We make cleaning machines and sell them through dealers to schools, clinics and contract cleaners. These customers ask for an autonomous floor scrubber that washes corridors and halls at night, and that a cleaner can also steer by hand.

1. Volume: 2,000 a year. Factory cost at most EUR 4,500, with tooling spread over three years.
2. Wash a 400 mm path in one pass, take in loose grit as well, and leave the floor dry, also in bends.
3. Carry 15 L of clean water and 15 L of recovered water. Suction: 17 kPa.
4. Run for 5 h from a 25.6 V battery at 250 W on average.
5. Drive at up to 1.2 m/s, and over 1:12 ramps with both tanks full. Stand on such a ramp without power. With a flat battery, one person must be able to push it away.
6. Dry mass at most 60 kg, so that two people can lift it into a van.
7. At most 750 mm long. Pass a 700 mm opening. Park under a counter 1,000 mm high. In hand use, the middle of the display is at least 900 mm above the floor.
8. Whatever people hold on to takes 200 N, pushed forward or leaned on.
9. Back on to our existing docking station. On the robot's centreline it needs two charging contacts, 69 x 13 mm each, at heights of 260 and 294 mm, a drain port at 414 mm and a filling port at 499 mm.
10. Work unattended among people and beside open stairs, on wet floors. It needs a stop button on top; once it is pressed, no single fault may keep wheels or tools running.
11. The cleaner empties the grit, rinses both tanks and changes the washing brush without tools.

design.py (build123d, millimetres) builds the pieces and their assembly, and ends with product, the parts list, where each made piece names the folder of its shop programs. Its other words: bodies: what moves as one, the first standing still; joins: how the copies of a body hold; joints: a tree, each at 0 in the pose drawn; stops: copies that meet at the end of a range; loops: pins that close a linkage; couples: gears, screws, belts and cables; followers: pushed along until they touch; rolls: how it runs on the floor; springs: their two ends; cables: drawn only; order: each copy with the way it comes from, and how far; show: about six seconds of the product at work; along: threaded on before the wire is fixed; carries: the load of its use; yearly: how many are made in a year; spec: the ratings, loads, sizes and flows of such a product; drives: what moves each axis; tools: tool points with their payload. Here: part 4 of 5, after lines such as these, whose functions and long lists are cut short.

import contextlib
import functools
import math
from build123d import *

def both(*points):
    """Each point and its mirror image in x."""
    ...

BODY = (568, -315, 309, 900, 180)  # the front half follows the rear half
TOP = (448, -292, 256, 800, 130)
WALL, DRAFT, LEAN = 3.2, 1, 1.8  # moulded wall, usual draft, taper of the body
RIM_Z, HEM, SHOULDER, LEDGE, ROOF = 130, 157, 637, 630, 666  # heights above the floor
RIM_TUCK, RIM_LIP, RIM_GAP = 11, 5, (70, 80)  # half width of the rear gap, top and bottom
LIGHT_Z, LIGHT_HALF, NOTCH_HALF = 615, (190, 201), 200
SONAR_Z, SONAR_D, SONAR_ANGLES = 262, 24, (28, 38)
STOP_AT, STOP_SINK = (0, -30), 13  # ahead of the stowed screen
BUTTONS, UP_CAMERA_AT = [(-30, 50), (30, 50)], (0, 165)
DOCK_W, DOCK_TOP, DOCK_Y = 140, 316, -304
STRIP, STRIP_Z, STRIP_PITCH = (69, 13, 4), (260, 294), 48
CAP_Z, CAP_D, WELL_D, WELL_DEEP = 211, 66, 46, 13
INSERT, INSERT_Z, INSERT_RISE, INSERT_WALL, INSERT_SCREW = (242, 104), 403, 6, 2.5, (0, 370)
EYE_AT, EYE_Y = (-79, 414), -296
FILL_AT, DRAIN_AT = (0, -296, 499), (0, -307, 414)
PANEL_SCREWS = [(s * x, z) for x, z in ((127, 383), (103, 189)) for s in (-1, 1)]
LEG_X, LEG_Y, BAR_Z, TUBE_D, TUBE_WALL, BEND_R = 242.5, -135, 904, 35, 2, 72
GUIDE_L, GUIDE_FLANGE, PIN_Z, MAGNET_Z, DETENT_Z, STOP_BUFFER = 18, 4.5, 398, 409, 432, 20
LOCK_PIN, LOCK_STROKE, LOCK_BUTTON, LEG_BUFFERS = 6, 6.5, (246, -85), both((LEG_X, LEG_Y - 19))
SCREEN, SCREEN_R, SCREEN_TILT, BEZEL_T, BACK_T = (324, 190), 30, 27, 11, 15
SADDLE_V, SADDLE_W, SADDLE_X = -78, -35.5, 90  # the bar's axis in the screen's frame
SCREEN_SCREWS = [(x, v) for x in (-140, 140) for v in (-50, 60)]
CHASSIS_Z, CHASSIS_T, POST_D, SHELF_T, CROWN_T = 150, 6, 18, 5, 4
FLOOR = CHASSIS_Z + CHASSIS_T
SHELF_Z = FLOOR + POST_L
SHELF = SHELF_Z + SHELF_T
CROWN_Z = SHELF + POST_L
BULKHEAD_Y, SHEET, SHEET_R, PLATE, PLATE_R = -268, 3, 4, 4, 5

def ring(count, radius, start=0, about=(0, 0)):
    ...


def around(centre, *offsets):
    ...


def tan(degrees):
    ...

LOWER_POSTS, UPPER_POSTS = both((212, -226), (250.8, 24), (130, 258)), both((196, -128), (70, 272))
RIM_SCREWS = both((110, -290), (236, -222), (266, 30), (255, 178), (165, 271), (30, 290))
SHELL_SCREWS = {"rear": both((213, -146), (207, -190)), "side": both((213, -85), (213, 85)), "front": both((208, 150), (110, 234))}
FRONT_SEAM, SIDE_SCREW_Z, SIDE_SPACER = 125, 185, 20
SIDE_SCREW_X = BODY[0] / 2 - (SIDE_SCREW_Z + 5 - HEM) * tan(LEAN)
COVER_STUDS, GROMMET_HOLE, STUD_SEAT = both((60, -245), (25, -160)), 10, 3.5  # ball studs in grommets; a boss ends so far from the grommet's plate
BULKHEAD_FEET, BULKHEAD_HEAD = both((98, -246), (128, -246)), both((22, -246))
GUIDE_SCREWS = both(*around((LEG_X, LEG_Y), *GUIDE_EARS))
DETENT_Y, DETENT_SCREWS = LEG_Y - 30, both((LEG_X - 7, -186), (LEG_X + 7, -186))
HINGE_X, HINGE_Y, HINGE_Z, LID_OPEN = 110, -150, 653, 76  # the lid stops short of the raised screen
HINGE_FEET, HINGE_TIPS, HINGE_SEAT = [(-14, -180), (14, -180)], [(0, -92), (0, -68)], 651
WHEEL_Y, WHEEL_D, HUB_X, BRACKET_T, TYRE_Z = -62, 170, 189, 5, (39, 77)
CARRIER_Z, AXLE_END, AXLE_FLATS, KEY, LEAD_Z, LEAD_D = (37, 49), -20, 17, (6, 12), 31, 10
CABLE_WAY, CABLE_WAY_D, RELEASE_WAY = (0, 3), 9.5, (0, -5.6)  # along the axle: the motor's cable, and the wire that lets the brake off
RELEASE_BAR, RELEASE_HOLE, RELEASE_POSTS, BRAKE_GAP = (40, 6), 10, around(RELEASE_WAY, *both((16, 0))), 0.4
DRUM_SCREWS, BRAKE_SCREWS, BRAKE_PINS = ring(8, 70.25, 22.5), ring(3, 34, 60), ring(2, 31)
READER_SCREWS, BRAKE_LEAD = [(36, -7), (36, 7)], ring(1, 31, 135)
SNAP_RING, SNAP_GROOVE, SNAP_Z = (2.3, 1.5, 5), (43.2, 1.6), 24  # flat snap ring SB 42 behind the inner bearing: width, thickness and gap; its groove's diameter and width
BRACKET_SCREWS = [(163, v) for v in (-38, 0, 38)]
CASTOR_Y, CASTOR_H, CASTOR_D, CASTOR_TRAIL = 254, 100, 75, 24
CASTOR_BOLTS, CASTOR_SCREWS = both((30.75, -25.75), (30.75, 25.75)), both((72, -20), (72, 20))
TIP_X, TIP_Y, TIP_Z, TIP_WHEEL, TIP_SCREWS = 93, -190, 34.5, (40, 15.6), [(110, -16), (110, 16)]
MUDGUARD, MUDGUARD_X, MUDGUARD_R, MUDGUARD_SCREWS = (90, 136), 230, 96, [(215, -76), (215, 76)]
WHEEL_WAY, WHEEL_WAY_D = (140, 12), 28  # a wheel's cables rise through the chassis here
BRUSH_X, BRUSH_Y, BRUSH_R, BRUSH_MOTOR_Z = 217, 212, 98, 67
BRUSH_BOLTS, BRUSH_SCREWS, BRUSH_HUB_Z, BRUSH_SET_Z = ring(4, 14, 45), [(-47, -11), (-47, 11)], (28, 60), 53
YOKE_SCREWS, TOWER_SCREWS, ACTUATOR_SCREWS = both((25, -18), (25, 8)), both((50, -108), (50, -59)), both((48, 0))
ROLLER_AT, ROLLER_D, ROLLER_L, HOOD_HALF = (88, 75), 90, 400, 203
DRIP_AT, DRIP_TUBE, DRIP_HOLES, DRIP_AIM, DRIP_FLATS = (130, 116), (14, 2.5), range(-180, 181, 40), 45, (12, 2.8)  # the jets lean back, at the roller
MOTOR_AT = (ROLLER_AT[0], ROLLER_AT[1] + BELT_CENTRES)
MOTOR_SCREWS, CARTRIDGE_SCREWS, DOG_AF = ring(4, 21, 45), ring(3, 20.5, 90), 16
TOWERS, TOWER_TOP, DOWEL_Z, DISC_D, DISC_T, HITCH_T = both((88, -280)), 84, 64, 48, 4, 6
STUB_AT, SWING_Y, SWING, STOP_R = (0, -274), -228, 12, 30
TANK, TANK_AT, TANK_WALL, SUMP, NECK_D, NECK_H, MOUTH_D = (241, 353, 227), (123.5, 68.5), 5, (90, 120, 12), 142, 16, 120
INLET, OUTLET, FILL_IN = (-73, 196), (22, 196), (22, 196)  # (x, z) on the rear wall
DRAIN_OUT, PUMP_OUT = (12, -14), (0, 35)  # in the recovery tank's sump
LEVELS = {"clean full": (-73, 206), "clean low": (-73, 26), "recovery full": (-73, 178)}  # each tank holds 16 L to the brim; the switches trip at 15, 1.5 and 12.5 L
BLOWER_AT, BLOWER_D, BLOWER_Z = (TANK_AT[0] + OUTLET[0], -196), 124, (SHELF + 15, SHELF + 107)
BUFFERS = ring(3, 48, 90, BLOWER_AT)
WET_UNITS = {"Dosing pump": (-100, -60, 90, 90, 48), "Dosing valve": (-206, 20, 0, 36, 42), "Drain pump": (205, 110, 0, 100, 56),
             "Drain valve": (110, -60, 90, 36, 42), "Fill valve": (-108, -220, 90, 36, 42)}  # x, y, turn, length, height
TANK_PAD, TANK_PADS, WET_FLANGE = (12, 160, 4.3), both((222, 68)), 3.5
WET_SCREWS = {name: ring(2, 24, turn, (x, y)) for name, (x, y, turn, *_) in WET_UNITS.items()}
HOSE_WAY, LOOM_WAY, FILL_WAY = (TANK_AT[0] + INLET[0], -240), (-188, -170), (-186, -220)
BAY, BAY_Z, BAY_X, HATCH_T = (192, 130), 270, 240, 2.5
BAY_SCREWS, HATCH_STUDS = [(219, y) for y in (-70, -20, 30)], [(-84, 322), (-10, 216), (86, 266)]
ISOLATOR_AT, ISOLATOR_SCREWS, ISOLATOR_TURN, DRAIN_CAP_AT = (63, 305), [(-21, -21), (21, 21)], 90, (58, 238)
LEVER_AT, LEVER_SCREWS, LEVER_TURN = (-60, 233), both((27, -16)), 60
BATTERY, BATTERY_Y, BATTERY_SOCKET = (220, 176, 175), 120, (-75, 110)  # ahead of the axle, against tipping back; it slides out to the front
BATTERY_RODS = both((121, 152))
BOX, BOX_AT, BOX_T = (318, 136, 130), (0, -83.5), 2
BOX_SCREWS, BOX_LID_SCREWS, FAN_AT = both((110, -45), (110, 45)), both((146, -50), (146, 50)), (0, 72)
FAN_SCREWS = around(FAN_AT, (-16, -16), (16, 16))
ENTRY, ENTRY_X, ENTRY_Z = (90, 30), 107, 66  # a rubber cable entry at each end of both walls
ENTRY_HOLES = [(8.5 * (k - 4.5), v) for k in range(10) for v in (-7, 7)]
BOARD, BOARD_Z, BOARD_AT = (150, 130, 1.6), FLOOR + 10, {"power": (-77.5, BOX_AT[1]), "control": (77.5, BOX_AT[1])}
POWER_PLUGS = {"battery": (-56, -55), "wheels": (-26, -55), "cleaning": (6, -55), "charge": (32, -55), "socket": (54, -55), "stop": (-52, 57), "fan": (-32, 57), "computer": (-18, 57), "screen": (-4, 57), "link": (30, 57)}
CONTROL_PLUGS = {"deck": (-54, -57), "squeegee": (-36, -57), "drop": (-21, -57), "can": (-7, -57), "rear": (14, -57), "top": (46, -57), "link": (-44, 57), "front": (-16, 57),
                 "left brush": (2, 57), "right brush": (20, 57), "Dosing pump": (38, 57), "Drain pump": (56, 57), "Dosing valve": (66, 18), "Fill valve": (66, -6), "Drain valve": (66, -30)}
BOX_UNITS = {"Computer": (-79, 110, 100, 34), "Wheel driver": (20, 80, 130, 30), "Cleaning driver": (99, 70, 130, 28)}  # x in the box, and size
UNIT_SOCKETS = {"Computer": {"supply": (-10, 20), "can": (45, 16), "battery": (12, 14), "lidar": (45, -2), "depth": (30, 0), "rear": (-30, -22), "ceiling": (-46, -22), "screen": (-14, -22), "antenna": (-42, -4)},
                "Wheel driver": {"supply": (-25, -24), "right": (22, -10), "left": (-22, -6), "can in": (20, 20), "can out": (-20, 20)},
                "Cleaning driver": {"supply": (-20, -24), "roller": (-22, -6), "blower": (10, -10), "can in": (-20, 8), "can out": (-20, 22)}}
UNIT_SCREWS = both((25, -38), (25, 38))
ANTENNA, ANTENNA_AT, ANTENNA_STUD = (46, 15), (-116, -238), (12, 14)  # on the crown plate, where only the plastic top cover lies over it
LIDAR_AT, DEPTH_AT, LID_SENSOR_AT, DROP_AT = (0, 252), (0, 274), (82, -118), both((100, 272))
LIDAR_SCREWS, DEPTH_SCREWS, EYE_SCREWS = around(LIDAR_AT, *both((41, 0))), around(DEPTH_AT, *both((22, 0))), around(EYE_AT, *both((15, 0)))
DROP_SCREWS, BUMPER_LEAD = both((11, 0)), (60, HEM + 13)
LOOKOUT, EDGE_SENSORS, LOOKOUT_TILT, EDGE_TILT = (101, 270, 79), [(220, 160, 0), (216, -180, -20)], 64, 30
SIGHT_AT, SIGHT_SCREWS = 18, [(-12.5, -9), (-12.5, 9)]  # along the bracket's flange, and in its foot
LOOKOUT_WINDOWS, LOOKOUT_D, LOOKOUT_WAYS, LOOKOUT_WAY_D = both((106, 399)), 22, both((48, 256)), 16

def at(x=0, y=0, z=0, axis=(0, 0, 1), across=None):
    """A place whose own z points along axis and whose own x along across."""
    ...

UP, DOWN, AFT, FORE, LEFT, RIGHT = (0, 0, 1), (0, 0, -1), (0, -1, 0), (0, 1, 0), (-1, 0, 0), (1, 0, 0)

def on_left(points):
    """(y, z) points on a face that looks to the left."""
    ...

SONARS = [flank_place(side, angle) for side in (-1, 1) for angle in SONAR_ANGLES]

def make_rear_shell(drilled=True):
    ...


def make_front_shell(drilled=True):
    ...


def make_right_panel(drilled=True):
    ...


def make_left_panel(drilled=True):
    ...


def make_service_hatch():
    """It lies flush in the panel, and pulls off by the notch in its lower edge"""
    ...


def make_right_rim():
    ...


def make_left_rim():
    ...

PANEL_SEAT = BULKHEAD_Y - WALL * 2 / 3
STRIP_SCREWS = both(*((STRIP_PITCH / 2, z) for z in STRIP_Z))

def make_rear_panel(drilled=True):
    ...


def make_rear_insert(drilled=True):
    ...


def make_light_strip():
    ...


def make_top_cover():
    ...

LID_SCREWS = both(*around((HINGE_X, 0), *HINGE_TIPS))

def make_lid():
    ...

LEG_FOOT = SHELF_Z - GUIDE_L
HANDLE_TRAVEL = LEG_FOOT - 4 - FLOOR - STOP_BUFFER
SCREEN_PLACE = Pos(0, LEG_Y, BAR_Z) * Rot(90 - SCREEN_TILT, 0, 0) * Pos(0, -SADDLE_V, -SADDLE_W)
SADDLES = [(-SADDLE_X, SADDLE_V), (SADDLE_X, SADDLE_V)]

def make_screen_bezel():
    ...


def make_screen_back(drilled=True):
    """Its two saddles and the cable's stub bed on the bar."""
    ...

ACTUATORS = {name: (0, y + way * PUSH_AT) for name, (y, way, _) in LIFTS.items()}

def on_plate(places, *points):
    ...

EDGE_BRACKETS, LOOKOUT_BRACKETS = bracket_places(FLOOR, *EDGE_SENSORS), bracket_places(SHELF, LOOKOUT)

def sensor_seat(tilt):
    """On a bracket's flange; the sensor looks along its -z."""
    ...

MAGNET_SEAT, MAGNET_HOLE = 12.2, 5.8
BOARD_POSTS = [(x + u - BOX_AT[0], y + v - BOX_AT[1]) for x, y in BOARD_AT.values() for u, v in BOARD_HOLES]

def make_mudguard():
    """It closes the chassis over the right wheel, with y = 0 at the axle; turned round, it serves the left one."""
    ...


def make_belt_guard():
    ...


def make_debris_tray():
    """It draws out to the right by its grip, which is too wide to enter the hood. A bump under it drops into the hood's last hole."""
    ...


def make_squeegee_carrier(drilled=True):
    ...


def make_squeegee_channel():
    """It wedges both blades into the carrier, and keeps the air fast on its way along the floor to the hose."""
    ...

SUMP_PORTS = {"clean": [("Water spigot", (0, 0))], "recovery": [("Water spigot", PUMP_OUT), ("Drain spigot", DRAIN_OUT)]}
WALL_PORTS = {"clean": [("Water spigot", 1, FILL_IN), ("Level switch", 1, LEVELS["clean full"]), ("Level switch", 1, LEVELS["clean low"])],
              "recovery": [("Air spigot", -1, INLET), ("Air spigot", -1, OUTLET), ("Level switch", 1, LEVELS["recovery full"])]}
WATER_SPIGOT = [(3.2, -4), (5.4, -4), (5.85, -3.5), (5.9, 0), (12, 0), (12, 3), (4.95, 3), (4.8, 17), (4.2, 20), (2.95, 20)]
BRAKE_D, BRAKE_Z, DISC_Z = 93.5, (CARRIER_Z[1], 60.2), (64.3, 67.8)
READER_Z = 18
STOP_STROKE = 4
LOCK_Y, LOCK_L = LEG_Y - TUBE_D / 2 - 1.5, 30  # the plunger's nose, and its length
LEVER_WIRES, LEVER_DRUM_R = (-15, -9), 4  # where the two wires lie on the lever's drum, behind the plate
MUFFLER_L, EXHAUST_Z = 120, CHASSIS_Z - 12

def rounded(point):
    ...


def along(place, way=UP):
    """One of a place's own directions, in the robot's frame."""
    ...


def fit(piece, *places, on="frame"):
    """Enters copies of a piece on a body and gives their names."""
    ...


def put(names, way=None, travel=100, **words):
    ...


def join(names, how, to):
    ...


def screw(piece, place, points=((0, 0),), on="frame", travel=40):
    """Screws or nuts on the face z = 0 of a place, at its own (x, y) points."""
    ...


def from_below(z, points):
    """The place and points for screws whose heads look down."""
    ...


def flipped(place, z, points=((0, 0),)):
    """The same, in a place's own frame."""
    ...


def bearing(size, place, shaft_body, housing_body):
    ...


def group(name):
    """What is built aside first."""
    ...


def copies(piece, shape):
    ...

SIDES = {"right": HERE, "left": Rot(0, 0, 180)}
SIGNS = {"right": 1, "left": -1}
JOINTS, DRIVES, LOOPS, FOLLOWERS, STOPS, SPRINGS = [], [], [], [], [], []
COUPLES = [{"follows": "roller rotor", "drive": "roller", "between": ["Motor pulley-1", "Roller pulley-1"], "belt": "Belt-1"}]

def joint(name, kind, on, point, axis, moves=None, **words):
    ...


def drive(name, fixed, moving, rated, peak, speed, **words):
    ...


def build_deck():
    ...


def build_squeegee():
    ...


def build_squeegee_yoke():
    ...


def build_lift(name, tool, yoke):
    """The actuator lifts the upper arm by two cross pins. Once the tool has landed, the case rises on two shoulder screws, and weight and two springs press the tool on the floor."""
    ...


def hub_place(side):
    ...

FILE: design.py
def build_wheel_drive(side):
    """The inner bearing locates the wheel, between a shoulder and a snap ring; the outer one slides on the axle against a wave washer. Both covers go on with flange sealant."""
    base, hub, wheel, release = Pos(0, WHEEL_Y) * SIDES[side], hub_place(side), f"{side} wheel", f"{side} release"
    out, inward = along(hub), along(hub, DOWN)
    with group(f"{side} stator") as wound:
        carrier = put(fit("Stator carrier", hub))
        stator = put(join(fit("Wheel stator", hub), "glue", carrier), inward)
        armature, disc = fit("Brake armature", hub, on=release), fit("Brake disc", hub, on=wheel)
        put(fit("Wheel brake", hub) + armature + disc, out)
        screw("Cap screw M4x20", *flipped(hub, CARRIER_Z[0], BRAKE_SCREWS))
        put(fit("Encoder reader", hub), inward)
        screw("Cap screw M3x25", *flipped(hub, READER_Z, READER_SCREWS))
    with group(f"{side} inner cover") as closed:
        inner_cover = put(fit("Inner cover", hub, on=wheel))
        put(join(fit("Encoder ring", hub, on=wheel), "glue", inner_cover), out)
        located, outer = bearing(6004, hub * Pos(0, 0, 12), "frame", wheel)
        put(located + join(outer, "press", inner_cover), out)
        put(join(fit("Snap ring", hub * Pos(0, 0, SNAP_Z), on=wheel), "snap", inner_cover), out, 20)
    with group(f"{side} drum") as tyred:
        drum = put(fit("Wheel drum", hub, on=wheel))
        magnets = put(join(fit("Wheel magnets", hub, on=wheel), "glue", drum), inward)
        put(join(fit("Tyre", hub, on=wheel), "glue", drum), out)
    with group(f"{side} outer cover") as pinned:
        outer_cover = put(fit("Outer cover", hub, on=wheel))
        put(join(fit("Dowel 5x10", *(hub * Pos(*p, 65) for p in BRAKE_PINS), on=wheel), "press", outer_cover), out)
        sliding, outer = bearing(6002, hub * Pos(0, 0, 59), "frame", wheel)
        put(sliding + join(outer, "press", outer_cover), inward)
    with group(f"{side} wheel drive") as whole:
        axle = put(fit("Wheel axle", hub))
        put(fit("Axle key", hub), UP)
        put(join(fit("Lead bush", hub * at(0, 12, LEAD_Z, FORE)), "press", axle), UP, 20)
        put(fit("Release bar", hub * Pos(*RELEASE_WAY, LEAD_Z), on=release), FORE, 60)
        put(wound, out)
        join(carrier, "press", axle)
        screw("Button screw M3x12", *flipped(hub, LEAD_Z - RELEASE_BAR[1] / 2, RELEASE_POSTS), on=release, travel=70)
        put(closed, inward)
        join(located, "press", axle)
        put(join(fit("Hub seal", hub * at(z=11.5, axis=DOWN), on=wheel), "press", inner_cover), inward)
        put(fit("Hub sleeve", hub), inward)
        put(tyred, out)  # over a shim tube that keeps the magnets off the stator
        screw("Button screw M4x10", *flipped(hub, 4, DRUM_SCREWS), on=wheel)
        put(fit("Wave washer", hub), out)
        put(pinned, out)
        screw("Button screw M4x10", hub * Pos(0, 0, 75), DRUM_SCREWS, wheel)
        put(fit("Wheel bracket", base), inward)
        screw("Washer M20", *flipped(hub, -BRACKET_T))
        screw("Thin nut M20x1.5", *flipped(hub, -BRACKET_T - 3))
        put(join(fit("Axle grommet", hub * at(*CABLE_WAY, AXLE_END, DOWN)), "press", axle), inward, 20)
        screw("Cable adjuster", *flipped(hub, AXLE_END, [RELEASE_WAY]))
    put(whole, DOWN, 200)
    screw("Cap screw M6x12", *flipped(base, CHASSIS_Z - BRACKET_T, BRACKET_SCREWS))
    put(fit("Mudguard", base), UP)
    screw("Button screw M4x8", base * Pos(0, 0, FLOOR + 2.5), MUDGUARD_SCREWS)
    joint(wheel, "hinge", "frame", hub.position, LEFT)
    joint(release, "slide", "frame", (hub * Pos(0, 0, BRAKE_Z[1])).position, inward, range=[0, BRAKE_GAP])
    drive(wheel, stator, magnets, 8, 15, 810, brake=True)


def build_tip_wheel(side):
    base, wheel = Pos(0, TIP_Y) * SIDES[side], f"{side} tip wheel"
    face = base * at(TIP_X, 0, TIP_Z, RIGHT)
    with group(wheel) as whole:
        put(fit("Tip bracket", base))
        put(fit("Tip wheel", face * Pos(0, 0, 8), on=wheel), along(face), 40)
        screw("Tip screw", face)
        screw("Lock nut M6", *flipped(face, -PLATE))
    put(whole, DOWN, 160)
    screw("Cap screw M6x10", *flipped(base, CHASSIS_Z - PLATE, TIP_SCREWS))
    joint(wheel, "hinge", "frame", face.position, LEFT)


def build_side_brush(side):
    place, brush = Pos(SIGNS[side] * BRUSH_X, BRUSH_Y) * SIDES[side], f"{side} brush"
    with group(brush) as whole:
        put(fit("Brush bracket", place))
        motor, shaft = fit("Gear motor", place * Pos(0, 0, BRUSH_MOTOR_Z)), fit("Gear motor shaft", place * Pos(0, 0, BRUSH_MOTOR_Z), on=brush)
        put(motor + shaft, UP, 130)
        screw("Cap screw M3x8", *flipped(place, BRUSH_MOTOR_Z - SHEET, BRUSH_BOLTS))
        put(fit("Brush hub", place, on=brush), DOWN)
        screw("Set screw M4x5", place * at(0, -DOG_AF / 2, BRUSH_SET_Z, AFT), on=brush)
    put(whole, DOWN, 160)
    screw("Cap screw M5x8", *flipped(place, CHASSIS_Z - SHEET, BRUSH_SCREWS))
    joint(brush, "hinge", "frame", place.position, (0, 0, SIGNS[side]))
    drive(brush, motor, shaft, 0.9, 1.8, 1200)
    return place


def build_sensors(bracket, places, tilt, foot_screw, under):
    for k, place in enumerate(places, 1):
        seat = place * sensor_seat(tilt)
        with group(f"{bracket.lower()} {k}") as whole:
            put(fit(bracket, place))
            put(fit("Drop sensor", seat), along(seat), 30)
            screw("Button screw M4x8", *flipped(seat, -SHEET, DROP_SCREWS))
        put(whole, UP)
    screw(foot_screw, *from_below(under, on_plate(places, *SIGHT_SCREWS)))


def build_undercarriage():
    plate = put(fit("Chassis plate"))
    put(join(fit("Chassis grommet", *(Pos(*p, FLOOR) for p in both(WHEEL_WAY))), "press", plate), UP, 30)
    posts = [Pos(*p, FLOOR) for p in LOWER_POSTS]
    put(fit("Post", *posts[:2], *posts[4:]) + fit("Side post", *posts[2:4]), UP)
    screw("Button screw M6x16", *from_below(CHASSIS_Z, LOWER_POSTS))
    screw("Leg buffer", at(z=FLOOR), LEG_BUFFERS)
    put(fit("Drop sensor", *(Pos(*p, FLOOR) for p in DROP_AT)), UP)
    screw("Button screw M4x12", *from_below(CHASSIS_Z, [p for centre in DROP_AT for p in around(centre, *DROP_SCREWS)]))
    build_sensors("Edge bracket", EDGE_BRACKETS, EDGE_TILT, "Button screw M4x10", CHASSIS_Z)
    put(fit("Pivot tower"), DOWN)
    screw("Cap screw M5x8", *from_below(CHASSIS_Z - SHEET, TOWER_SCREWS))
    build_lift("deck", build_deck(), "deck")
    build_lift("squeegee", build_squeegee_yoke(), "squeegee yoke")
    for side in SIDES:
        build_wheel_drive(side)
        build_tip_wheel(side)
    brushes = {side: build_side_brush(side) for side in SIDES}
    put(fit("Right rim"), RIGHT, 320)
    put(fit("Left rim"), LEFT, 320)
    screw("Button screw M4x10", *from_below(CHASSIS_Z - 4, RIM_SCREWS))
    build_squeegee()
    with group("castor") as castor:
        place = Pos(0, CASTOR_Y)
        put(fit("Castor bracket", place))
        axle = (0, CASTOR_Y - CASTOR_TRAIL, CASTOR_D / 2)
        put(fit("Castor plate", place) + fit("Castor fork", place, on="castor") + fit("Castor wheel", at(*axle, RIGHT), on="castor wheel"), DOWN)
        screw("Cap screw M8x16", *flipped(place, CASTOR_H - 2.5, CASTOR_BOLTS))
        screw("Lock nut M8", place * Pos(0, 0, CASTOR_H + PLATE), CASTOR_BOLTS)
    put(castor, DOWN, 160)
    screw("Cap screw M6x10", *flipped(place, CHASSIS_Z - PLATE, CASTOR_SCREWS))
    joint("castor", "hinge", "frame", (0, CASTOR_Y, 88), UP)
    joint("castor wheel", "hinge", "castor", axle, LEFT)
    for side, place in brushes.items():
        put(fit("Side brush", place, on=f"{side} brush"), DOWN)
        screw("Button screw M5x12", *flipped(place, BRUSH_HUB_Z[0] - 3), on=f"{side} brush")


# An entry's own x points away from the middle of the box, and its z out of it.
ENTRIES = {f"{end} {side}": at(BOX_AT[0] + sign * ENTRY_X, BOX_AT[1] + way * BOX[1] / 2, FLOOR + ENTRY_Z, (0, way, 0), (sign, 0, 0)) for end, way in (("front", 1), ("rear", -1)) for side, sign in SIGNS.items()}


def build_electrics():
    box = Pos(*BOX_AT, FLOOR)
    with group("electrics box") as boxed:
        tray = put(fit("Box tray", box))
        put(join(fit("Standoff M3x10", *(box * Pos(p) for p in BOARD_POSTS)), "press", tray), DOWN)
        put(join(fit("Clinch nut M4", *(box * at(*p, BOX[2] - BOX_T, DOWN) for p in BOX_LID_SCREWS)), "press", tray), DOWN, 20)
        put(fit("Fan", box * at(BOX_T - BOX[0] / 2, *FAN_AT, RIGHT)), path=[[30, 0, 0], [0, 0, 100]])
        put(fit("Fan filter", box * at(-BOX[0] / 2, *FAN_AT, LEFT)), LEFT, 30)  # the fan blows in, and keeps the box above the pressure round it
        screw("Button screw M3x12", box * at(-BOX[0] / 2 - 4, axis=LEFT), on_left(FAN_SCREWS))
    put(boxed, UP, 150)
    screw("Button screw M4x8", box * Pos(0, 0, BOX_T), BOX_SCREWS)
    for name, way in (("power", 40), ("control", -40)):
        put(fit(f"{name.capitalize()} board", Pos(*BOARD_AT[name], BOARD_Z)), path=[[0, 0, 20], [way, 0, 0], [0, 0, 150]])
    screw("Button screw M3x6", box * Pos(0, 0, BOARD_Z + BOARD[2] - FLOOR), BOARD_POSTS)
    with group("box cover") as cover:
        put(fit("Box cover", box))
        for name, (x, *_) in BOX_UNITS.items():
            put(fit(name, box * at(x, 0, BOX[2], DOWN)), DOWN)
            screw("Button screw M4x8", box * Pos(x, 0, BOX[2] + BOX_T), UNIT_SCREWS)
    put(cover, UP, 180)
    put(fit("Box wall", *(box * turn for turn in SIDES.values())), UP, 180)
    screw("Button screw M4x10", box * Pos(0, 0, BOX[2] + 2 * BOX_T), BOX_LID_SCREWS)
    for name, place in ENTRIES.items():
        put(join(fit("Cable entry", place), "press", [f"Box wall-{1 + name.startswith('rear')}"]), path=[along(place, (0, 0, 6)), [0, 0, 120]])
    put(fit("Lidar", Pos(*LIDAR_AT, FLOOR)), UP)
    screw("Cap screw M4x10", at(z=FLOOR + 4), LIDAR_SCREWS)
    put(fit("Battery", Pos(0, BATTERY_Y, FLOOR)), UP, 250)
    screw("Threaded rod M6x200", at(z=CHASSIS_Z + 200), BATTERY_RODS, travel=250)
    put(fit("Battery bar", Pos(0, BATTERY_RODS[0][1], FLOOR + BATTERY[2])), UP)
    screw("Lock nut M6", at(z=FLOOR + BATTERY[2] + PLATE), BATTERY_RODS)


def build_tank(kind, side):
    """What lies inside pulls off by hand, and comes out through the mouth."""
    place = Pos(SIGNS[side] * TANK_AT[0], TANK_AT[1], SHELF) * SIDES[side]
    with group(f"{kind} tank") as whole:
        tank_ = put(fit(f"{kind.capitalize()} tank", place))
        for piece, point in SUMP_PORTS[kind]:
            outlet = put(join(fit(piece, place * at(*point, -SUMP[2], DOWN)), "weld", tank_), DOWN)
            if piece == "Water spigot":
                put(join(fit("Strainer", place * Pos(*point, -SUMP[2] - WATER_SPIGOT[0][1])), "press", outlet), UP, 280)
        for piece, way, (x, z) in WALL_PORTS[kind]:
            port = place * at(x, way * TANK[1] / 2, z, (0, way, 0))
            fitting = put(join(fit(piece, port), "press" if piece == "Level switch" else "weld", tank_), along(port))  # a level switch's rubber bush is swelled by its own nut
            if piece == "Air spigot":
                inside, middle = ("Float valve", 44) if (x, z) == OUTLET else ("Debris basket", 55)
                put(join(fit(inside, port), "press", fitting), path=[[0, 20, 0], [-x, TANK[1] / 2 - middle - 20, 0], [0, 0, 220]])
                air_outlet[:] = fitting
        put(join(fit("Tank cap", place * Pos(0, 0, TANK[2] + NECK_H)), "press", tank_), UP)
    return whole


air_outlet, GROMMETS = [], {}
LEGS = {side: Pos(sign * LEG_X, LEG_Y) * SIDES[side] for side, sign in SIGNS.items()}


def hang_guides(level, z):
    """Their felt rings wipe the legs, and all four drag with about 30 N, so that the unlocked bar (19 N) does not fall."""
    guides = []
    for side, leg in LEGS.items():
        with group(f"{level} {side} guide") as lined:
            guides += put(fit("Leg guide", leg * Pos(0, 0, z)))
            put(join(fit("Felt ring", leg * Pos(0, 0, z)), "press", guides[-1:]), UP, 20)
        put(lined, DOWN)
    screw("Button screw M4x8", *from_below(z - GUIDE_FLANGE, GUIDE_SCREWS))
    return guides


def bay_place(point, out=0):
    """On the service plate's outer face, with (y, z) as its axes."""
    return at(BAY_X + out, *point, RIGHT)


def build_service_plate():
    plate = put(fit("Service plate"), DOWN)
    screw("Cap screw M5x8", *from_below(SHELF_Z - PLATE, BAY_SCREWS))
    grommets = put(join(fit("Stud grommet", *map(bay_place, HATCH_STUDS)), "snap", plate), RIGHT, 30)
    for fixed, moving, point, screws, turn in (("Isolator", "Isolator knob", ISOLATOR_AT, ISOLATOR_SCREWS, ISOLATOR_TURN), ("Lever case", "Brake lever", LEVER_AT, LEVER_SCREWS, LEVER_TURN)):
        name = moving.lower()
        unit = put(fit(fixed, bay_place(point)) + fit(moving, bay_place(point), on=name), RIGHT, 60)
        screw("Button screw M4x8", bay_place(point, 3), screws)
        joint(name, "hinge", "frame", bay_place(point).position, LEFT, range=[0, turn], holds_by=unit)
        STOPS.extend({"joint": name, "at": end, "between": unit} for end in (0, turn))
    # The lever's wires draw both armatures off their discs; the rest of its stroke goes into slack and stretch.
    COUPLES.extend({"follows": f"{side} release", "drive": "brake lever", "ratio": BRAKE_GAP / LEVER_TURN, "cable": True} for side in SIDES)
    put(join(fit("Drain cap", bay_place(DRAIN_CAP_AT)), "press", plate), RIGHT, 60)
    return grommets


def build_upper_frame():
    clean, recovery = build_tank("clean", "left"), build_tank("recovery", "right")
    with group("air elbow") as clamped:
        elbow = put(fit("Air elbow"))
        for place in (at(*BLOWER_AT, BLOWER_Z[1] + 12, DOWN), at(BLOWER_AT[0], TANK_AT[1] - TANK[1] / 2 - 19, SHELF + OUTLET[1], FORE)):
            put(join(fit("Hose clamp", place), "clamp", elbow), along(place), 30)
    with group("blower") as mounted:
        blower = put(fit("Blower", Pos(*BLOWER_AT, BLOWER_Z[0])))
        screw("Blower buffer", *from_below(BLOWER_Z[0], BUFFERS))
        put(clamped, UP)
        join(elbow, "press", blower)
    with group("crown") as crown:
        plate = put(fit("Crown plate"))
        put(join(fit("Tank pad", *(Pos(*p, CROWN_Z) for p in TANK_PADS)), "glue", plate), DOWN)  # they press the tanks on the shelf
        hang_guides("upper", CROWN_Z)
        GROMMETS["Top cover"] = put(join(fit("Stud grommet", *(Pos(*p, CROWN_Z + CROWN_T) for p in COVER_STUDS)), "snap", plate), UP, 30)
        screw("Proximity switch", at(*LID_SENSOR_AT, ROOF - 9))
        screw("Thin nut M8x1", at(*LID_SENSOR_AT, CROWN_Z + CROWN_T), travel=50)
        put(fit("Antenna", Pos(*ANTENNA_AT, CROWN_Z + CROWN_T)), UP, 30)
        screw("Thin nut M12x1.5", *from_below(CROWN_Z, [ANTENNA_AT]))
    with group("upper frame") as frame:
        shelf = put(fit("Shelf"))
        put(join(fit("Shelf grommet", *(Pos(*p, SHELF) for p in LOOKOUT_WAYS)), "press", shelf), UP, 30)
        put(fit("Post", *(Pos(*p, SHELF) for p in UPPER_POSTS)), UP)
        screw("Button screw M6x16", *from_below(SHELF_Z, UPPER_POSTS))
        guides = hang_guides("lower", SHELF_Z)
        for name, (x, y, turn, *_) in WET_UNITS.items():
            put(fit(name, Pos(x, y, SHELF_Z) * Rot(0, 0, turn)), DOWN)
            screw("Button screw M4x8", *from_below(SHELF_Z - WET_FLANGE, WET_SCREWS[name]))
        put(fit("Detent bracket", Pos(-LEG_X, 0), Pos(LEG_X, 0)), UP)
        screw("Cap screw M4x8", at(z=SHELF + PLATE), DETENT_SCREWS)
        put(fit("Depth camera", Pos(*DEPTH_AT, SHELF)), FORE)
        screw("Button screw M4x10", *from_below(SHELF_Z, DEPTH_SCREWS))
        build_sensors("Lookout bracket", LOOKOUT_BRACKETS, LOOKOUT_TILT, "Button screw M4x8", SHELF_Z)
        GROMMETS["Service hatch"] = build_service_plate()
        put(clean, UP, 280)
        put(recovery, UP, 280)
        put(mounted, AFT, 200)
        join(elbow, "press", air_outlet)
        screw("Button screw M4x10", *from_below(SHELF_Z, BUFFERS))
        muffler = put(fit("Muffler", Pos(*BLOWER_AT, BLOWER_Z[0])), DOWN)
        exhaust = put(join(fit("Exhaust hose", Pos(BLOWER_AT)), "press", muffler), DOWN)
        put(join(fit("Hose clamp", Pos(*BLOWER_AT, BLOWER_Z[0] - MUFFLER_L - 12)), "clamp", exhaust), DOWN, 180)
        put(crown, UP)
        screw("Button screw M6x16", at(z=CROWN_Z + CROWN_T), UPPER_POSTS)
    with group("bulkhead") as bulkhead:
        put(fit("Bulkhead"))
        put(fit("Rear camera", at(EYE_AT[0], BULKHEAD_Y, EYE_AT[1], AFT)), AFT)
        screw("Cap screw M3x8", at(y=BULKHEAD_Y + SHEET, axis=FORE), on_left(EYE_SCREWS))
    put(bulkhead, UP)
    screw("Cap screw M5x8", at(z=FLOOR + SHEET), BULKHEAD_FEET)
    put(frame, UP, 400)
    for x, y in LOWER_POSTS:
        put(fit("Button screw M6x16", Pos(x, y, SHELF)), path=[[0, 0, 25], [x / 3, y / 3, 0]])
    screw("Button screw M4x8", at(z=CROWN_Z + CROWN_T), BULKHEAD_HEAD)
    return guides


def build_handle(guides):
    handle = put(fit("Handle", on="handle"), UP, 300)
    for side, sign in reversed(SIGNS.items()):
        x = sign * LEG_X
        plug = foot = fit("Leg plug", Pos(x, LEG_Y, LEG_FOOT), on="handle")
        if side == "left":  # its magnet tells that the handle is up
            with group("left foot") as foot:
                put(plug)
                put(join(fit("Magnet", at(x, LEG_Y - MAGNET_SEAT, MAGNET_Z, AFT), on="handle"), "press", plug), AFT, 20)
        put(foot, path=[[0, 0, -60], [sign * 80, 0, 0]])
        put(join(fit("Leg pin", at(x, LEG_Y - TUBE_D / 2, PIN_Z, FORE), on="handle"), "press", handle), path=[[0, 40, 0], [sign * 60, 0, 0]])
        nose = at(x, LOCK_Y, DETENT_Z, FORE)
        pin = fit("Plunger pin", nose, on=f"{side} lock")
        put(fit("Plunger", nose) + pin, AFT, 40)
        screw("Thin nut M12x1.5", at(x, DETENT_Y - PLATE / 2, DETENT_Z, AFT))
        joint(f"{side} lock", "slide", "frame", nose.position, FORE, range=[-LOCK_STROKE, 0])
        COUPLES.append({"follows": f"{side} lock", "drive": "lock button", "ratio": -1, "cable": True})
    put(fit("Proximity switch", at(-LEG_X, LEG_Y - TUBE_D / 2 - 1, MAGNET_Z, FORE)), AFT, 60)
    screw("Thin nut M8x1", at(-LEG_X, DETENT_Y - PLATE / 2, MAGNET_Z, AFT))
    # Two sprung pins lock the bar at three heights; one hand pulls their button up while the other moves it. Raise the bar before the lid is opened.
    joint("handle", "slide", "frame", (LEG_X, LEG_Y, SHELF), UP, range=[-HANDLE_TRAVEL, 0], after={"lock button": LOCK_STROKE, "left lock": -LOCK_STROKE, "right lock": -LOCK_STROKE}, holds_by=pin + handle)
    STOPS.extend([{"joint": "handle", "at": 0, "between": plug + guides[:1]}, {"joint": "handle", "at": -HANDLE_TRAVEL, "between": [*plug, "Leg buffer-2"]}])


def panel_unit(piece, nut, place, on="frame", also=()):
    unit = put(fit(piece, place, on=on) + list(also), along(place), 60)
    screw(nut, *flipped(place, -WALL), on=on, travel=50)
    return unit


def press_on(cover, way, places):
    """Its ball studs snap into grommets, and it pulls off without a tool."""
    with group(cover.lower()) as whole:
        put(fit(cover))
        for place, grommet in zip(places, GROMMETS[cover]):
            join(screw("Ball stud", place), "snap", [grommet])
    put(whole, way)


def build_covers():
    lift = [0, 0, RIM_LIP + 2]  # over the rim's lip
    with group("rear shell") as rear:
        shell = put(fit("Rear shell"))
        for place in SONARS:
            put(join(fit("Sonar", place), "glue", shell), along(place, DOWN), 30)
    with group("front shell") as front:
        put(join(fit("Bumper edge"), "glue", put(fit("Front shell"))), FORE)
    with group("right panel") as right:
        put(fit("Right panel"))
        place = Pos(*LOCK_BUTTON, SHOULDER)
        button = panel_unit("Lock button case", "Panel nut", place, also=fit("Lock button", place, on="lock button"))
    joint("lock button", "slide", "frame", place.position, UP, range=[0, LOCK_STROKE], holds_by=button)
    STOPS.extend({"joint": "lock button", "at": end, "between": button} for end in (0, LOCK_STROKE))
    put(rear, path=[lift, [0, -250, 0]])
    put(front, path=[lift, [0, 250, 0]])
    for side, sign in SIGNS.items():
        post = at(sign * (LOWER_POSTS[3][0] + POST_D / 2), LOWER_POSTS[3][1], SIDE_SCREW_Z, (sign, 0, 0))
        screw("Side spacer", post)
        put(right if sign > 0 else fit("Left panel"), path=[lift, [sign * 100, 0, 0]])
        screw("Countersunk screw M4x12", at(sign * SIDE_SCREW_X, LOWER_POSTS[3][1], SIDE_SCREW_Z, (sign, 0, 0)), travel=50)
    screw("Button screw M4x8", at(z=LEDGE), sum(SHELL_SCREWS.values(), []))
    put(join(fit("LED tape"), "glue", shell), UP)
    put(join(fit("Light strip"), "glue", shell), UP)
    with group("lid") as hinged:
        lid = put(fit("Lid", on="lid"))
        put(join(fit("Magnet", at(*LID_SENSOR_AT, ROOF - WALL, DOWN), on="lid"), "glue", lid), DOWN, 20)
        stop = at(*STOP_AT, ROOF - STOP_SINK)
        switch, head = panel_unit("Stop switch", "Panel nut", stop, "lid", fit("Stop head", stop, on="stop button"))
        for piece, point in (*(("Lid button", p) for p in BUTTONS), ("Ceiling camera", UP_CAMERA_AT)):
            panel_unit(piece, "Panel nut", at(*point, ROOF), "lid")
        for x in (-HINGE_X, HINGE_X):
            hinge = put(fit("Hinge base", Pos(x, 0)) + fit("Hinge arm", Pos(x, 0), on="lid"), DOWN)
        screw("Tapping screw 4.2x13", *from_below(HINGE_SEAT - 4, LID_SCREWS), on="lid")
    put(hinged, UP, 100)
    screw("Button screw M4x8", at(z=CROWN_Z + CROWN_T + 3), both(*around((HINGE_X, 0), *HINGE_FEET)))
    joint("lid", "hinge", "frame", (HINGE_X, HINGE_Y, HINGE_Z), RIGHT, range=[0, LID_OPEN], holds_by=hinge)
    joint("stop button", "slide", "lid", stop.position, UP, range=[-STOP_STROKE, 0], holds_by=[switch, head])
    STOPS.extend([{"joint": "lid", "at": 0, "between": [*lid, "Front shell-1"]}, {"joint": "lid", "at": LID_OPEN, "between": hinge}])
    STOPS.extend({"joint": "stop button", "at": end, "between": [switch, head]} for end in (-STOP_STROKE, 0))
    press_on("Top cover", UP, [at(*p, CROWN_Z + CROWN_T + STUD_SEAT, DOWN) for p in COVER_STUDS])
    press_on("Service hatch", RIGHT, [at(BAY_X + STUD_SEAT, *p, LEFT) for p in HATCH_STUDS])


def build_docking_face():
    with group("rear insert") as insert:
        put(fit("Rear insert"))
        put(fit("Dock port", at(*DRAIN_AT, AFT)), AFT)
        screw("Port nut", *flipped(at(*DRAIN_AT, AFT), -2.5))
    with group("docking face") as face:
        panel = put(fit("Rear panel"))
        put(insert, AFT)
        screw("Tapping screw 3.5x13", at(0, -310.5, INSERT_SCREW[1], AFT))
        panel_unit("Dock port", "Port nut", at(*FILL_AT, AFT))
        panel_unit("Charge socket", "Socket nut", at(0, DOCK_Y + WELL_DEEP, CAP_Z, AFT))
        put(join(fit("Socket cap", at(0, DOCK_Y, CAP_Z, AFT)), "press", panel), AFT)
        put(fit("Charging strip", *(at(0, DOCK_Y, z, AFT) for z in STRIP_Z)), AFT)
        screw("Contact sleeve", at(y=DOCK_Y, axis=FORE), on_left(STRIP_SCREWS))  # the terminals bear on metal, not on the wall
        screw("Ring terminal", at(y=DOCK_Y + WALL, axis=FORE), on_left(STRIP_SCREWS[::2]))
        screw("Washer M4", at(y=DOCK_Y + WALL, axis=FORE), on_left(STRIP_SCREWS[1::2]))
        screw("Button screw M4x8", at(y=DOCK_Y + WALL + 0.8, axis=FORE), on_left(STRIP_SCREWS))
    put(face, AFT)
    screw("Cap screw M4x6", at(y=PANEL_SEAT, axis=AFT), PANEL_SCREWS, travel=60)


def build_screen():
    on, out = "handle", along(SCREEN_PLACE)
    put(join(fit("Handle grommet", SCREEN_PLACE * Pos(0, SADDLE_V, SADDLE_W + TUBE_D / 2 - 0.8), on=on), "press", ["Handle-1"]), out)
    put(join(fit("Rivet nut", *(SCREEN_PLACE * Pos(*p, SADDLE_W + TUBE_D / 2 - 0.5) for p in SADDLES), on=on), "crimp", ["Handle-1"]), out)
    put(fit("Screen back", SCREEN_PLACE, on=on), out)
    seat = SCREEN_PLACE * Pos(0, 0, 2.5 - BACK_T)
    for piece, rise in (("Saddle sleeve", 0), ("Washer M6", 0), ("Button screw M6x16", 1.6)):
        screw(piece, seat * Pos(0, 0, rise), SADDLES, on)
    with group("display") as display:
        bezel = put(fit("Screen bezel", SCREEN_PLACE, on=on))
        put(join(fit("Screen glass", SCREEN_PLACE, on=on), "glue", bezel) + fit("Screen panel", SCREEN_PLACE, on=on), out)
    put(display, out)
    screw("Tapping screw 3.5x13", *flipped(SCREEN_PLACE, -7.5, SCREEN_SCREWS), on=on)


build_undercarriage()
build_electrics()
build_handle(build_upper_frame())
build_covers()
build_docking_face()
build_screen()


# ======== Cables and hoses
# Rails. Battery 25.6 V, 60 A fuse, on 6 mm2 leads over the isolator to the power board, which makes:
#   wheels 30 A, and cleaning 20 A with auxiliary 7.5 A, each through two relays in series, one for each contact of the stop button;
#   logic rail 25.6 V 5 A; 12 V 5 A for computer, lidar, cameras, screen and fan (40 W, 3.3 A).
#   Both stop channels latch off until the right lid button is pressed; the controller reads the relays back.
#   Strips and hand socket each charge through a 20 A fuse and an ideal diode of their own: they are dead without a charger, and wake a flat pack.
#   The control board takes the auxiliary and logic rails over the link cable, and makes 5 V 1 A and 3.3 V.
# Wheel driver: both wheel motors (15 A peak), their brakes and encoders, in one 8 mm cable a wheel through the axle: 3 x 1.5 mm2, 2 x 0.25, 9 x 0.14 screened.
# Cleaning driver: roller motor and blower, with their Hall sensors.
# Control board: lift actuators, side brushes and pumps on bridges that limit their current; valves and light on switches; sonars ("rear" plug), bumper ("front"),
#   left lid button, lid, handle, brake lever and level switches ("top"). CAN runs one way to both drivers, the computer and the battery, and the other way through the eight drop sensors.
# A lead that ends on a cover has an in-line plug there, which is left off
# The drain and fill valves keep both ports shut off the dock. Hoses are stretched over their tails; their clips are left off
# Computer: lidar, three cameras, the screen's video and touch, and the antenna outside the box, on a twin coaxial lead.
CABLES = []
WIRE, RED, HOSE = "black rubber", "#b3261e rubber", "#d5dadd rubber hose"
BEND = 4  # radius in diameters


def cable(d, finish, *runs, bend=BEND):
    """Each run is (body, corners) and has its corners rounded; between two runs the cable hangs free."""
    through = []
    for body, corners in runs:
        points = [Vector(p) for p in corners]
        legs = [b - a for a, b in zip(points, points[1:])]
        cuts = [0, *(bend * d * tan(a.get_angle(b) / 2) for a, b in zip(legs, legs[1:])), 0]
        for start, leg, before, after in zip(points, legs, cuts, cuts[1:]):
            way, share = leg.normalized(), min(1, leg.length / (before + after or 1))
            ends = [before * share, leg.length - after * share]
            through += [[body, rounded(start + way * s), rounded(way)] for s in (ends if ends[1] - ends[0] > 1 else ends[-1:] if before else ends[:1])]
    CABLES.append({"d": d, "finish": finish, "through": through})


def wire(d, *corners, finish=WIRE):
    cable(d, finish, ("frame", corners))


def hose(*corners):
    cable(13, HOSE, ("frame", corners), bend=3.3)


def plug(board, name, x=0):
    """The top of a board's socket."""
    u, v = {"power": POWER_PLUGS, "control": CONTROL_PLUGS}[board][name]
    return BOARD_AT[board][0] + u + x, BOARD_AT[board][1] + v, BOARD_Z + BOARD[2] + (14 if v == POWER_PLUGS["battery"][1] else 6)


def port(unit, socket, x=0):
    """A socket on the underside of a unit in the box."""
    u, v = UNIT_SOCKETS[unit][socket]
    return BOX_AT[0] + BOX_UNITS[unit][0] + u + x, BOX_AT[1] + v, FLOOR + BOX[2] - BOX_UNITS[unit][3] - 2


BOX_LEVEL, LOOM_Z = 208, 335


def jumper(d, a, b, z=BOX_LEVEL, finish=WIRE):
    wire(d, a, (*a[:2], z), (*b[:2], z), b, finish=finish)


def bowden(start, corners, end):
    """A sheath along the corners, and its wire from the run start to the run end."""
    cable(4.5, WIRE, ("frame", corners), bend=6)
    cable(1.5, "stainless steel", start, ("frame", corners), end, bend=18)


def leave(source, entry, column, row, out=20):
    """From a socket through a cable entry, to a corner outside. Columns count from the middle of the box, and row 0 is the lower one."""
    place, (u, v) = ENTRIES[entry], ENTRY_HOLES[2 * column + row]
    inside, outside = (tuple((place * Pos(u, 0, z)).position + (0, 0, v)) for z in (-42, out))
    doubles_back = abs(source[1] - outside[1]) < out + 42 and abs(source[0] - inside[0]) < 60
    return [source, (*source[:2], source[2] + 10 if doubles_back else inside[2]), inside, outside]


def rise(corners, z):
    return [*corners, (*corners[-1][:2], z)]


def loom(source, lane):
    """Out at the rear, and up to its place under the hole in the shelf."""
    row = lane % 2
    return [*leave(source, "rear left", 3 + lane // 2, row, 27 - 7 * row), (*around(LOOM_WAY, (6 * (lane % 3 - 1), 6 * (lane // 3 - 1)))[0], LOOM_Z)]


def forward(source, lane):
    """Along the floor, right of the battery, to its front corner."""
    x, z = 130 + 5 * lane, FLOOR + 6
    return [*leave(source, "front right", 5 + lane, 0), (x, 60, z), (x, 214 + 5 * lane, z)]


def tails(name):
    """The ends of a pump's or valve's hose tails, front or left one first."""
    x, y, turn, length, high = WET_UNITS[name]
    return [(*p, SHELF_Z + 10 - high) for p in ring(2, length / 2 + 14, 90 + turn, (x, y))]

def lay_supply():
    x, y, z = BATTERY_SOCKET[0], BATTERY_Y - BATTERY[1] / 2 - 8, FLOOR + BATTERY_SOCKET[1]
    minus = rise(leave(plug("power", "battery", -3.6), "front left", 2, 1), z)
    wire(5, *minus, (minus[-1][0], y, z))
    stud_x, stud_y, stud_z = BAY_X - 24, ISOLATOR_AT[0] - 21, ISOLATOR_AT[1]
    wire(5, (x, y, z), (x, y - 17, z), (x, y - 17, stud_z + 7), (x + 40, y, stud_z + 7), (stud_x, y, stud_z + 7), (stud_x, stud_y, stud_z + 7), finish=RED)
    plus = rise(leave(plug("power", "battery", 3.6), "front right", 2, 1), stud_z - 7)
    wire(5, *plus, (stud_x, y - 8, stud_z - 7), (stud_x, stud_y, stud_z - 7), finish=RED)
    can = rise(leave(port("Computer", "battery"), "front left", 0, 1), z - 6)
    wire(3, *can, (can[-1][0], y, z - 6))
    for row, (x, finish, z) in enumerate(((-3.6, WIRE, STRIP_Z[0]), (3.6, RED, STRIP_Z[1]))):
        jumper(4, plug("power", "wheels", x), port("Wheel driver", "supply", x), 228, finish)
        jumper(4, plug("power", "cleaning", x), port("Cleaning driver", "supply", x), 220, finish)
        y, tag, over, side = DOCK_Y + WALL + 2.5, z + 16, z + 27.5, -STRIP_PITCH / 2
        way = leave(plug("power", "charge", x), "rear left", 1, row)
        wire(3.2, *way, (-60 + x, -250, over), (-60 + x, y, over), (side, y, over), (side, y, tag), finish=finish)
        y = DOCK_Y + WELL_DEEP + 23.5
        wire(3.2, *leave(plug("power", "socket", x), "rear left", 0, row), (-52, y, CAP_Z + x), (-3, y, CAP_Z + x), finish=finish)
    jumper(6, plug("power", "link"), plug("control", "link"))
    jumper(3.5, plug("power", "computer"), port("Computer", "supply"))
    fan, foot = plug("power", "fan"), (7 - BOX[0] / 2, BOX_AT[1] + 10, FLOOR + FAN_AT[1] - 20)
    jumper(2.5, fan, foot, 198)
    jumper(3, plug("control", "can"), port("Cleaning driver", "can in"), 210)
    jumper(3, port("Cleaning driver", "can out"), port("Wheel driver", "can in"), 240)
    jumper(3, port("Wheel driver", "can out"), port("Computer", "can"), 236)


def lay_wheel(side):
    sign, (x, y) = SIGNS[side], WHEEL_WAY

    def hub(*point):
        return tuple((hub_place(side) * Pos(point)).position)

    feed = rise(leave(port("Wheel driver", side), f"front {side}", 9, 1, 30), 104)
    cable(8, WIRE, ("frame", [*feed, hub(*CABLE_WAY, -54), hub(*CABLE_WAY, 16)]), bend=3)  # the axle stands still
    for u, v, d, end in ((-2, 1.5, 2.3, [(-2, 37, LEAD_Z - 1), (-2, 37, 14.5), (-2, 48, 14.5)]), (0.4, 2.7, 2.3, [(0.4, 37, LEAD_Z - 1), (0.4, 37, 14.5), (0.4, 48, 14.5)]),
                         (2.4, 1, 2.3, [(2.4, 37, LEAD_Z - 1), (2.4, 37, 14.5), (2.4, 48, 14.5)]), (0, 0, 2.3, [(0, 18, LEAD_Z + 1), (8, 36, LEAD_Z), (8, 36, 14.5), (10, 47, 14.5)]),
                         (-2, -1.5, 2, [(-2, 18, LEAD_Z + 1), (*BRAKE_LEAD[0], LEAD_Z - 1), (*BRAKE_LEAD[0], CARRIER_Z[1])]),
                         (2, -1.5, 2, [(2, 18, LEAD_Z + 1), (18, 21, LEAD_Z), (READER_SCREWS[0][0] - 3.5, 2, LEAD_Z)])):  # three phases, Hall sensors, brake, encoder
        cable(d, WIRE, ("frame", [hub(u, CABLE_WAY[1] + v, 16), hub(u, CABLE_WAY[1] + v, end[0][2]), *(hub(*p) for p in end)]), bend=3)
    drum = (BAY_X + LEVER_WIRES[sign > 0], LEVER_AT[0], LEVER_AT[1] - LEVER_DRUM_R)
    across = [(x - 6, y + 12, 206)] if sign > 0 else [(60, y + 13, 245), (6 - x, y + 13, 240)]
    bowden(("brake lever", [drum, (drum[0], drum[1] + 3, drum[2])]),
           [(drum[0], drum[1] + 20, drum[2]), (drum[0], y + 13, drum[2]), *across, (sign * (x - 8), y - 8, 90), hub(*RELEASE_WAY, -64), hub(*RELEASE_WAY, AXLE_END - 4)],
           (f"{side} release", [hub(*RELEASE_WAY, LEAD_Z - 6), hub(*RELEASE_WAY, LEAD_Z)]))


def lay_drives():
    for side, sign in SIGNS.items():
        lay_wheel(side)
        top = (sign * BRUSH_X, BRUSH_Y)
        wire(3.5, *leave(plug("control", f"{side} brush"), f"front {side}", 7, 1), (sign * 134, 190, 200), (*top, 185), (*top, BRUSH_MOTOR_Z + 88))
    for name, entry, column in (("deck", "front right", 0), ("squeegee", "rear right", 1)):
        y, top = ACTUATORS[name][1], FLOOR + 94
        way = rise(leave(plug("control", name), entry, column, 0, 18.5), 345)
        cable(3.5, WIRE, ("frame", [*way, (way[-1][0] - 16, y, 345)]), (f"{name} float", [(29, y, top + 12), (29, y, top)]))
    top = MOTOR_AT[1] + 28
    cable(6, WIRE, ("frame", [*rise(leave(port("Cleaning driver", "roller"), "front left", 8, 1, 24), 300), (-228, 10, 300), (-228, 10, 260)]),
          ("deck", [(-195, 105, top + 66), (-195, 105, top + 96), (-150, MOTOR_AT[0], top + 96), (-150, MOTOR_AT[0], top)]))
    y, z = BLOWER_AT[1], BLOWER_Z[0] + 22
    wire(6, *rise(leave(port("Cleaning driver", "blower"), "rear right", 0, 1, BOX_AT[1] - BOX[1] / 2 - y), z), (BLOWER_AT[0] - BLOWER_D / 2 + 6, y, z))
    for name, entry, column, row, shift in (("Dosing pump", "front left", 4, 1, 0), ("Dosing valve", "front left", 6, 1, 0), ("Drain pump", "front right", 6, 1, -12), ("Drain valve", "front right", 4, 1, 0), ("Fill valve", "rear left", 2, 1, 0)):
        (x, y, *_, high), z = WET_UNITS[name], 318
        way = rise(leave(plug("control", name), entry, column, row), z)
        wire(3, *way, *[(x + shift, way[-1][1], z)] * (y > 0), (x + shift, y, z), (x + shift, y, SHELF_Z - high))


def lay_drop_sensors():
    """One cable runs round the body from sensor to sensor."""
    def lead(seat, x):
        return [tuple((seat * Pos(x, 0, z)).position) for z in (14, 27)]

    ways = [[(176, -140, 200), (176, 130, 200)], [(170, 205, 188), (104, 246, 188)], [(114, 236, 184), (114, 236, 366), (50, 253, 366), (50, 253, 440)]]
    seats = [[EDGE_BRACKETS[2 + k] * sensor_seat(EDGE_TILT), EDGE_BRACKETS[k] * sensor_seat(EDGE_TILT), Pos(*DROP_AT[1 - k], FLOOR), LOOKOUT_BRACKETS[k] * sensor_seat(LOOKOUT_TILT)] for k in (0, 1)]
    wire(3, *leave(plug("control", "drop"), "rear right", 9, 0, 15), *lead(seats[0][0], -6)[::-1])
    for sign, row in zip((1, -1), seats):
        for a, b, way, turn in zip(row, row[1:], ways, (-1, -1, 1)):
            wire(3, *lead(a, 6 * sign), *((sign * x, y, z) for x, y, z in way), *lead(b, 6 * sign * turn)[::-1])
    right, left = lead(seats[0][3], -6), lead(seats[1][3], 6)
    wire(3, *right, (right[1][0] - 10, right[1][1], 460), (left[1][0] + 10, left[1][1], 460), *left[::-1])


def lay_sensors():
    x, z = BUMPER_LEAD
    wire(3, *forward(plug("control", "front"), 0), (x, 222, z), (x, BODY[2] - 2, z))
    wire(4, *forward(port("Computer", "lidar"), 1), (80, 232, FLOOR + 20), (33, LIDAR_AT[1] - 8, FLOOR + 20))
    wire(4, *rise(leave(port("Computer", "depth"), "front left", 1, 1), 358), (*DEPTH_AT, 358), (*DEPTH_AT, SHELF))
    for side, (outer, inner) in (("left", SONARS[:2]), ("right", SONARS[2:])):
        back, tops = [(outer * Pos(0, 0, z)).position for z in (-40, -17)], [(place * Pos(0, 0, -12)).position + (0, 0, 10) for place in (outer, inner)]
        wire(3, *leave(plug("control", "rear", 4 + 2 * SIGNS[side]), f"rear {side}", 8, 1, 15), *back)
        jumper(3, *map(tuple, tops), SONAR_Z + 24)
    for lane, level in ((2, "clean full"), (8, "clean low")):
        x, y, z = -TANK_AT[0] - LEVELS[level][0], TANK_AT[1] - TANK[1] / 2 - 12, SHELF + LEVELS[level][1]
        wire(3, *rise(loom(plug("control", "top", lane - 5), lane), min(z, 560)), (x, y - 24, z), (x, y, z))
    x, y, z = TANK_AT[0] + LEVELS["recovery full"][0], TANK_AT[1] + TANK[1] / 2 + 12, SHELF + LEVELS["recovery full"][1]
    wire(3, *rise(forward(plug("control", "top", 9), 2), 356), (x - 4, y, 356), (x - 4, y, 470), (x, y + 16, z), (x, y, z))
    y, z = LEVER_AT[0] + 20, LEVER_AT[1] + 12
    wire(3, *leave(plug("control", "top", -9), "front right", 8, 1), (BAY_X - 12, 4, z), (BAY_X - 12, y, z))
    y = LEG_Y - TUBE_D / 2 - 41
    wire(3, *rise(loom(plug("control", "top", -6), 0), MAGNET_Z + 8), (-215, y - 16, MAGNET_Z + 8), (-LEG_X, y - 16, MAGNET_Z), (-LEG_X, y, MAGNET_Z))
    wire(3, *rise(loom(plug("control", "top", 6), 7), 505), (-60, -150, 550), (LID_SENSOR_AT[0] - 4, LID_SENSOR_AT[1], 550), (*LID_SENSOR_AT, 595), (*LID_SENSOR_AT, ROOF - 49))
    wire(3, *rise(loom(plug("control", "rear", -5), 1), 604), (-85, -230, LIGHT_Z + 3), (-85, TOP[1] + 15, LIGHT_Z + 3))
    wire(4, *rise(loom(port("Computer", "rear"), 5), EYE_AT[1]), (EYE_AT[0], -225, EYE_AT[1]), (EYE_AT[0], BULKHEAD_Y, EYE_AT[1]))
    wire(4, *rise(loom(port("Computer", "antenna"), 9), 530), (*ANTENNA_AT, 560), (*ANTENNA_AT, CROWN_Z + CROWN_T - ANTENNA_STUD[1]))


def lay_lid():
    """Three cables rise through the crown plate and cross the hinge line in a loop."""
    z, (left, right) = ROOF - 20, BUTTONS
    for k, (d, source, lane, run) in enumerate((
        (4.5, plug("power", "stop"), 3, [(-12, -106, 632), (-5, -97.5, 632), (-5, STOP_AT[1] - 5.5, 632)]),
        (3, plug("control", "top"), 4, [(-50, -96, 640), (-50, -60, z), (left[0], -20, z), (left[0], left[1] - 7.4, z)]),
        (3.5, port("Computer", "ceiling"), 6, [(-40, -96, 640), (-40, -60, z), (0, STOP_AT[1] + 60, z), (0, UP_CAMERA_AT[1] - 7.4, z)]),
    )):
        x = 6 * k - 6
        cable(d, WIRE, ("frame", [*rise(loom(source, lane), 545 + 6 * k), (x, -205, 555 + 6 * k), (x, -205, 640), (x, -180, 640)]), ("lid", run))
    cable(4, WIRE, ("lid", [(5, STOP_AT[1] + 5.5, 632), (right[0], STOP_AT[1] + 30, 636), (right[0], STOP_AT[1] + 50, z), (right[0], right[1] - 7.4, z)]))  # on to the reset button


def lay_lock():
    z = SHOULDER - 44
    for side, sign in SIGNS.items():
        x, y, tail = LOCK_BUTTON[0] + 3 * sign, LOCK_BUTTON[1], LOCK_Y - LOCK_L
        behind = [(216, -160, 500), (216, tail - 30, 472)] if sign > 0 else [(213, -150, 532), (-205, -150, 532), (-212, tail - 30, 476)]
        bowden(("lock button", [(x, y, z + 20), (x, y, z + 18)]), [(x, y, z), (x, y, 540), (215, -112, 525 - 6 * sign), *behind, (sign * LEG_X, tail - 28, DETENT_Z), (sign * LEG_X, tail, DETENT_Z)],
               (f"{side} lock", [(sign * LEG_X, tail + 6, DETENT_Z), (sign * LEG_X, tail + 4 + LOCK_STROKE, DETENT_Z)]))


def lay_screen():
    """Power and video hang in a loop under the left leg, behind the mudguard, and run through the tube past its pin and rivet nuts."""
    for side, source, row in ((-1, plug("power", "screen"), 0), (1, port("Computer", "screen"), 1)):
        def screen(x, v, w):
            return (SCREEN_PLACE * Pos(x, SADDLE_V + v, w)).position

        x, bend, way = -LEG_X + 6 * side, BEND_R * (1 - tan(22.5)), leave(source, "rear left", 9, row)
        cable(3.5, WIRE, ("frame", rise([*way, (-174, -160 + 3 * side, way[-1][2])], 262)),
              ("handle", [(x, LEG_Y, LEG_FOOT - 6), (x, LEG_Y, BAR_Z - bend), (bend - LEG_X, LEG_Y, BAR_Z - 5 * side), screen(-SADDLE_X - 30, 8 * side, SADDLE_W), screen(-SADDLE_X + 30, 8 * side, SADDLE_W),
                          screen(0, 2 * side, SADDLE_W - 4), screen(0, 2 * side, -BACK_T + 5), screen(0, 9 + 2 * side, -0.4)]))


def lay_hoses():
    rear, high = TANK_AT[1] - TANK[1] / 2, SHELF + INLET[1]
    x, y = HOSE_WAY
    cable(38, "#2a2b2e rubber", ("squeegee", [(*STUB_AT, TOWER_TOP - 2), (*STUB_AT, TOWER_TOP)]), ("frame", [(0, y, 205), (0, y, 207)]), ("frame", [(x, y, 380), (x, y, high), (x, rear - 29, high)]), bend=2.7)  # spiral hose
    outlet, inlet = tails("Fill valve")
    hose((0, FILL_AT[1] + 31, FILL_AT[2]), (0, -218, FILL_AT[2]), (-30, inlet[1], 420), (-30, *inlet[1:]), inlet)
    hose(outlet, (*FILL_WAY, outlet[2]), (*FILL_WAY, 440), (-TANK_AT[0] - FILL_IN[0], -185, high), (-TANK_AT[0] - FILL_IN[0], rear - 20, high))
    sump = SHELF - SUMP[2] - 20
    outlet, inlet = tails("Dosing pump")
    hose((-TANK_AT[0], TANK_AT[1], sump), (-TANK_AT[0], TANK_AT[1], 315), (-TANK_AT[0], -18, 315), (8, -10, 330), (8, *inlet[1:]), inlet)
    feed, inlet = tails("Dosing valve")
    hose(outlet, (inlet[0], *outlet[1:]), inlet)
    drip = (-HOOD_HALF - SHEET - 10, DRIP_AT[0], DRIP_AT[1] + 22)
    bow = drip[1] + 38  # the hose hangs in a wide bow, which flattens as the deck sinks
    cable(13, HOSE, ("frame", [feed, (feed[0], bow, feed[2]), (feed[0], bow, 262)]), ("deck", [(*drip[:2], drip[2] + 14), drip]), bend=6)
    inlet, outlet = tails("Drain pump")
    (pump, (x, y)), end = around(TANK_AT, PUMP_OUT, DRAIN_OUT), BAY_X - 24
    hose((*pump, sump), (*pump, 308), (145, inlet[1] + 48, 300), (inlet[0], inlet[1] + 48, inlet[2]), inlet)
    cable(38, "#2a2b2e rubber hose", ("frame", [(x, y, sump - 11), (x, y, DRAIN_CAP_AT[1]), (end, *DRAIN_CAP_AT)]), bend=2.1)  # stretch hose, 0.6 m when drawn out
    feed, inlet = tails("Drain valve")
    hose(outlet, (outlet[0], *inlet[1:]), inlet)
    hose(feed, (28, *feed[1:]), (22, -130, 366), (0, -185, 370), (0, -232, DRAIN_AT[2]), (0, DRAIN_AT[1] + 31, DRAIN_AT[2]))


lay_supply()
lay_drives()
lay_drop_sensors()
lay_sensors()
lay_lid()
lay_lock()
lay_screen()
lay_hoses()


if __name__ == "__main__":
    assembly = Compound(children=[
        *copies("Rear shell", make_rear_shell()),  # Rear shell
        *copies("Front shell", make_front_shell()),  # Front shell
        *copies("Right panel", make_right_panel()),  # Right panel
        *copies("Left panel", make_left_panel()),  # Left panel
        *copies("Rear panel", make_rear_panel()),  # Rear panel
        *copies("Rear insert", make_rear_insert()),  # Rear insert
        *copies("Service hatch", make_service_hatch()),  # Service hatch
        *copies("Screen bezel", make_screen_bezel()),  # Screen bezel
        *copies("Screen back", make_screen_back()),  # Screen back
        *copies("Top cover", make_top_cover()),  # Top cover
        *copies("Lid", make_lid()),  # Lid
        *copies("Right rim", make_right_rim()),  # Right rim
        *copies("Left rim", make_left_rim()),  # Left rim
        *copies("Belt guard", make_belt_guard()),  # Belt guard
        *copies("Debris tray", make_debris_tray()),  # Debris tray
        *copies("Mudguard", make_mudguard()),  # Mudguard
        *copies("Light strip", make_light_strip()),  # Light strip
        *copies("Squeegee carrier", make_squeegee_carrier()),  # Squeegee carrier
        *copies("Squeegee channel", make_squeegee_channel()),  # Squeegee channel
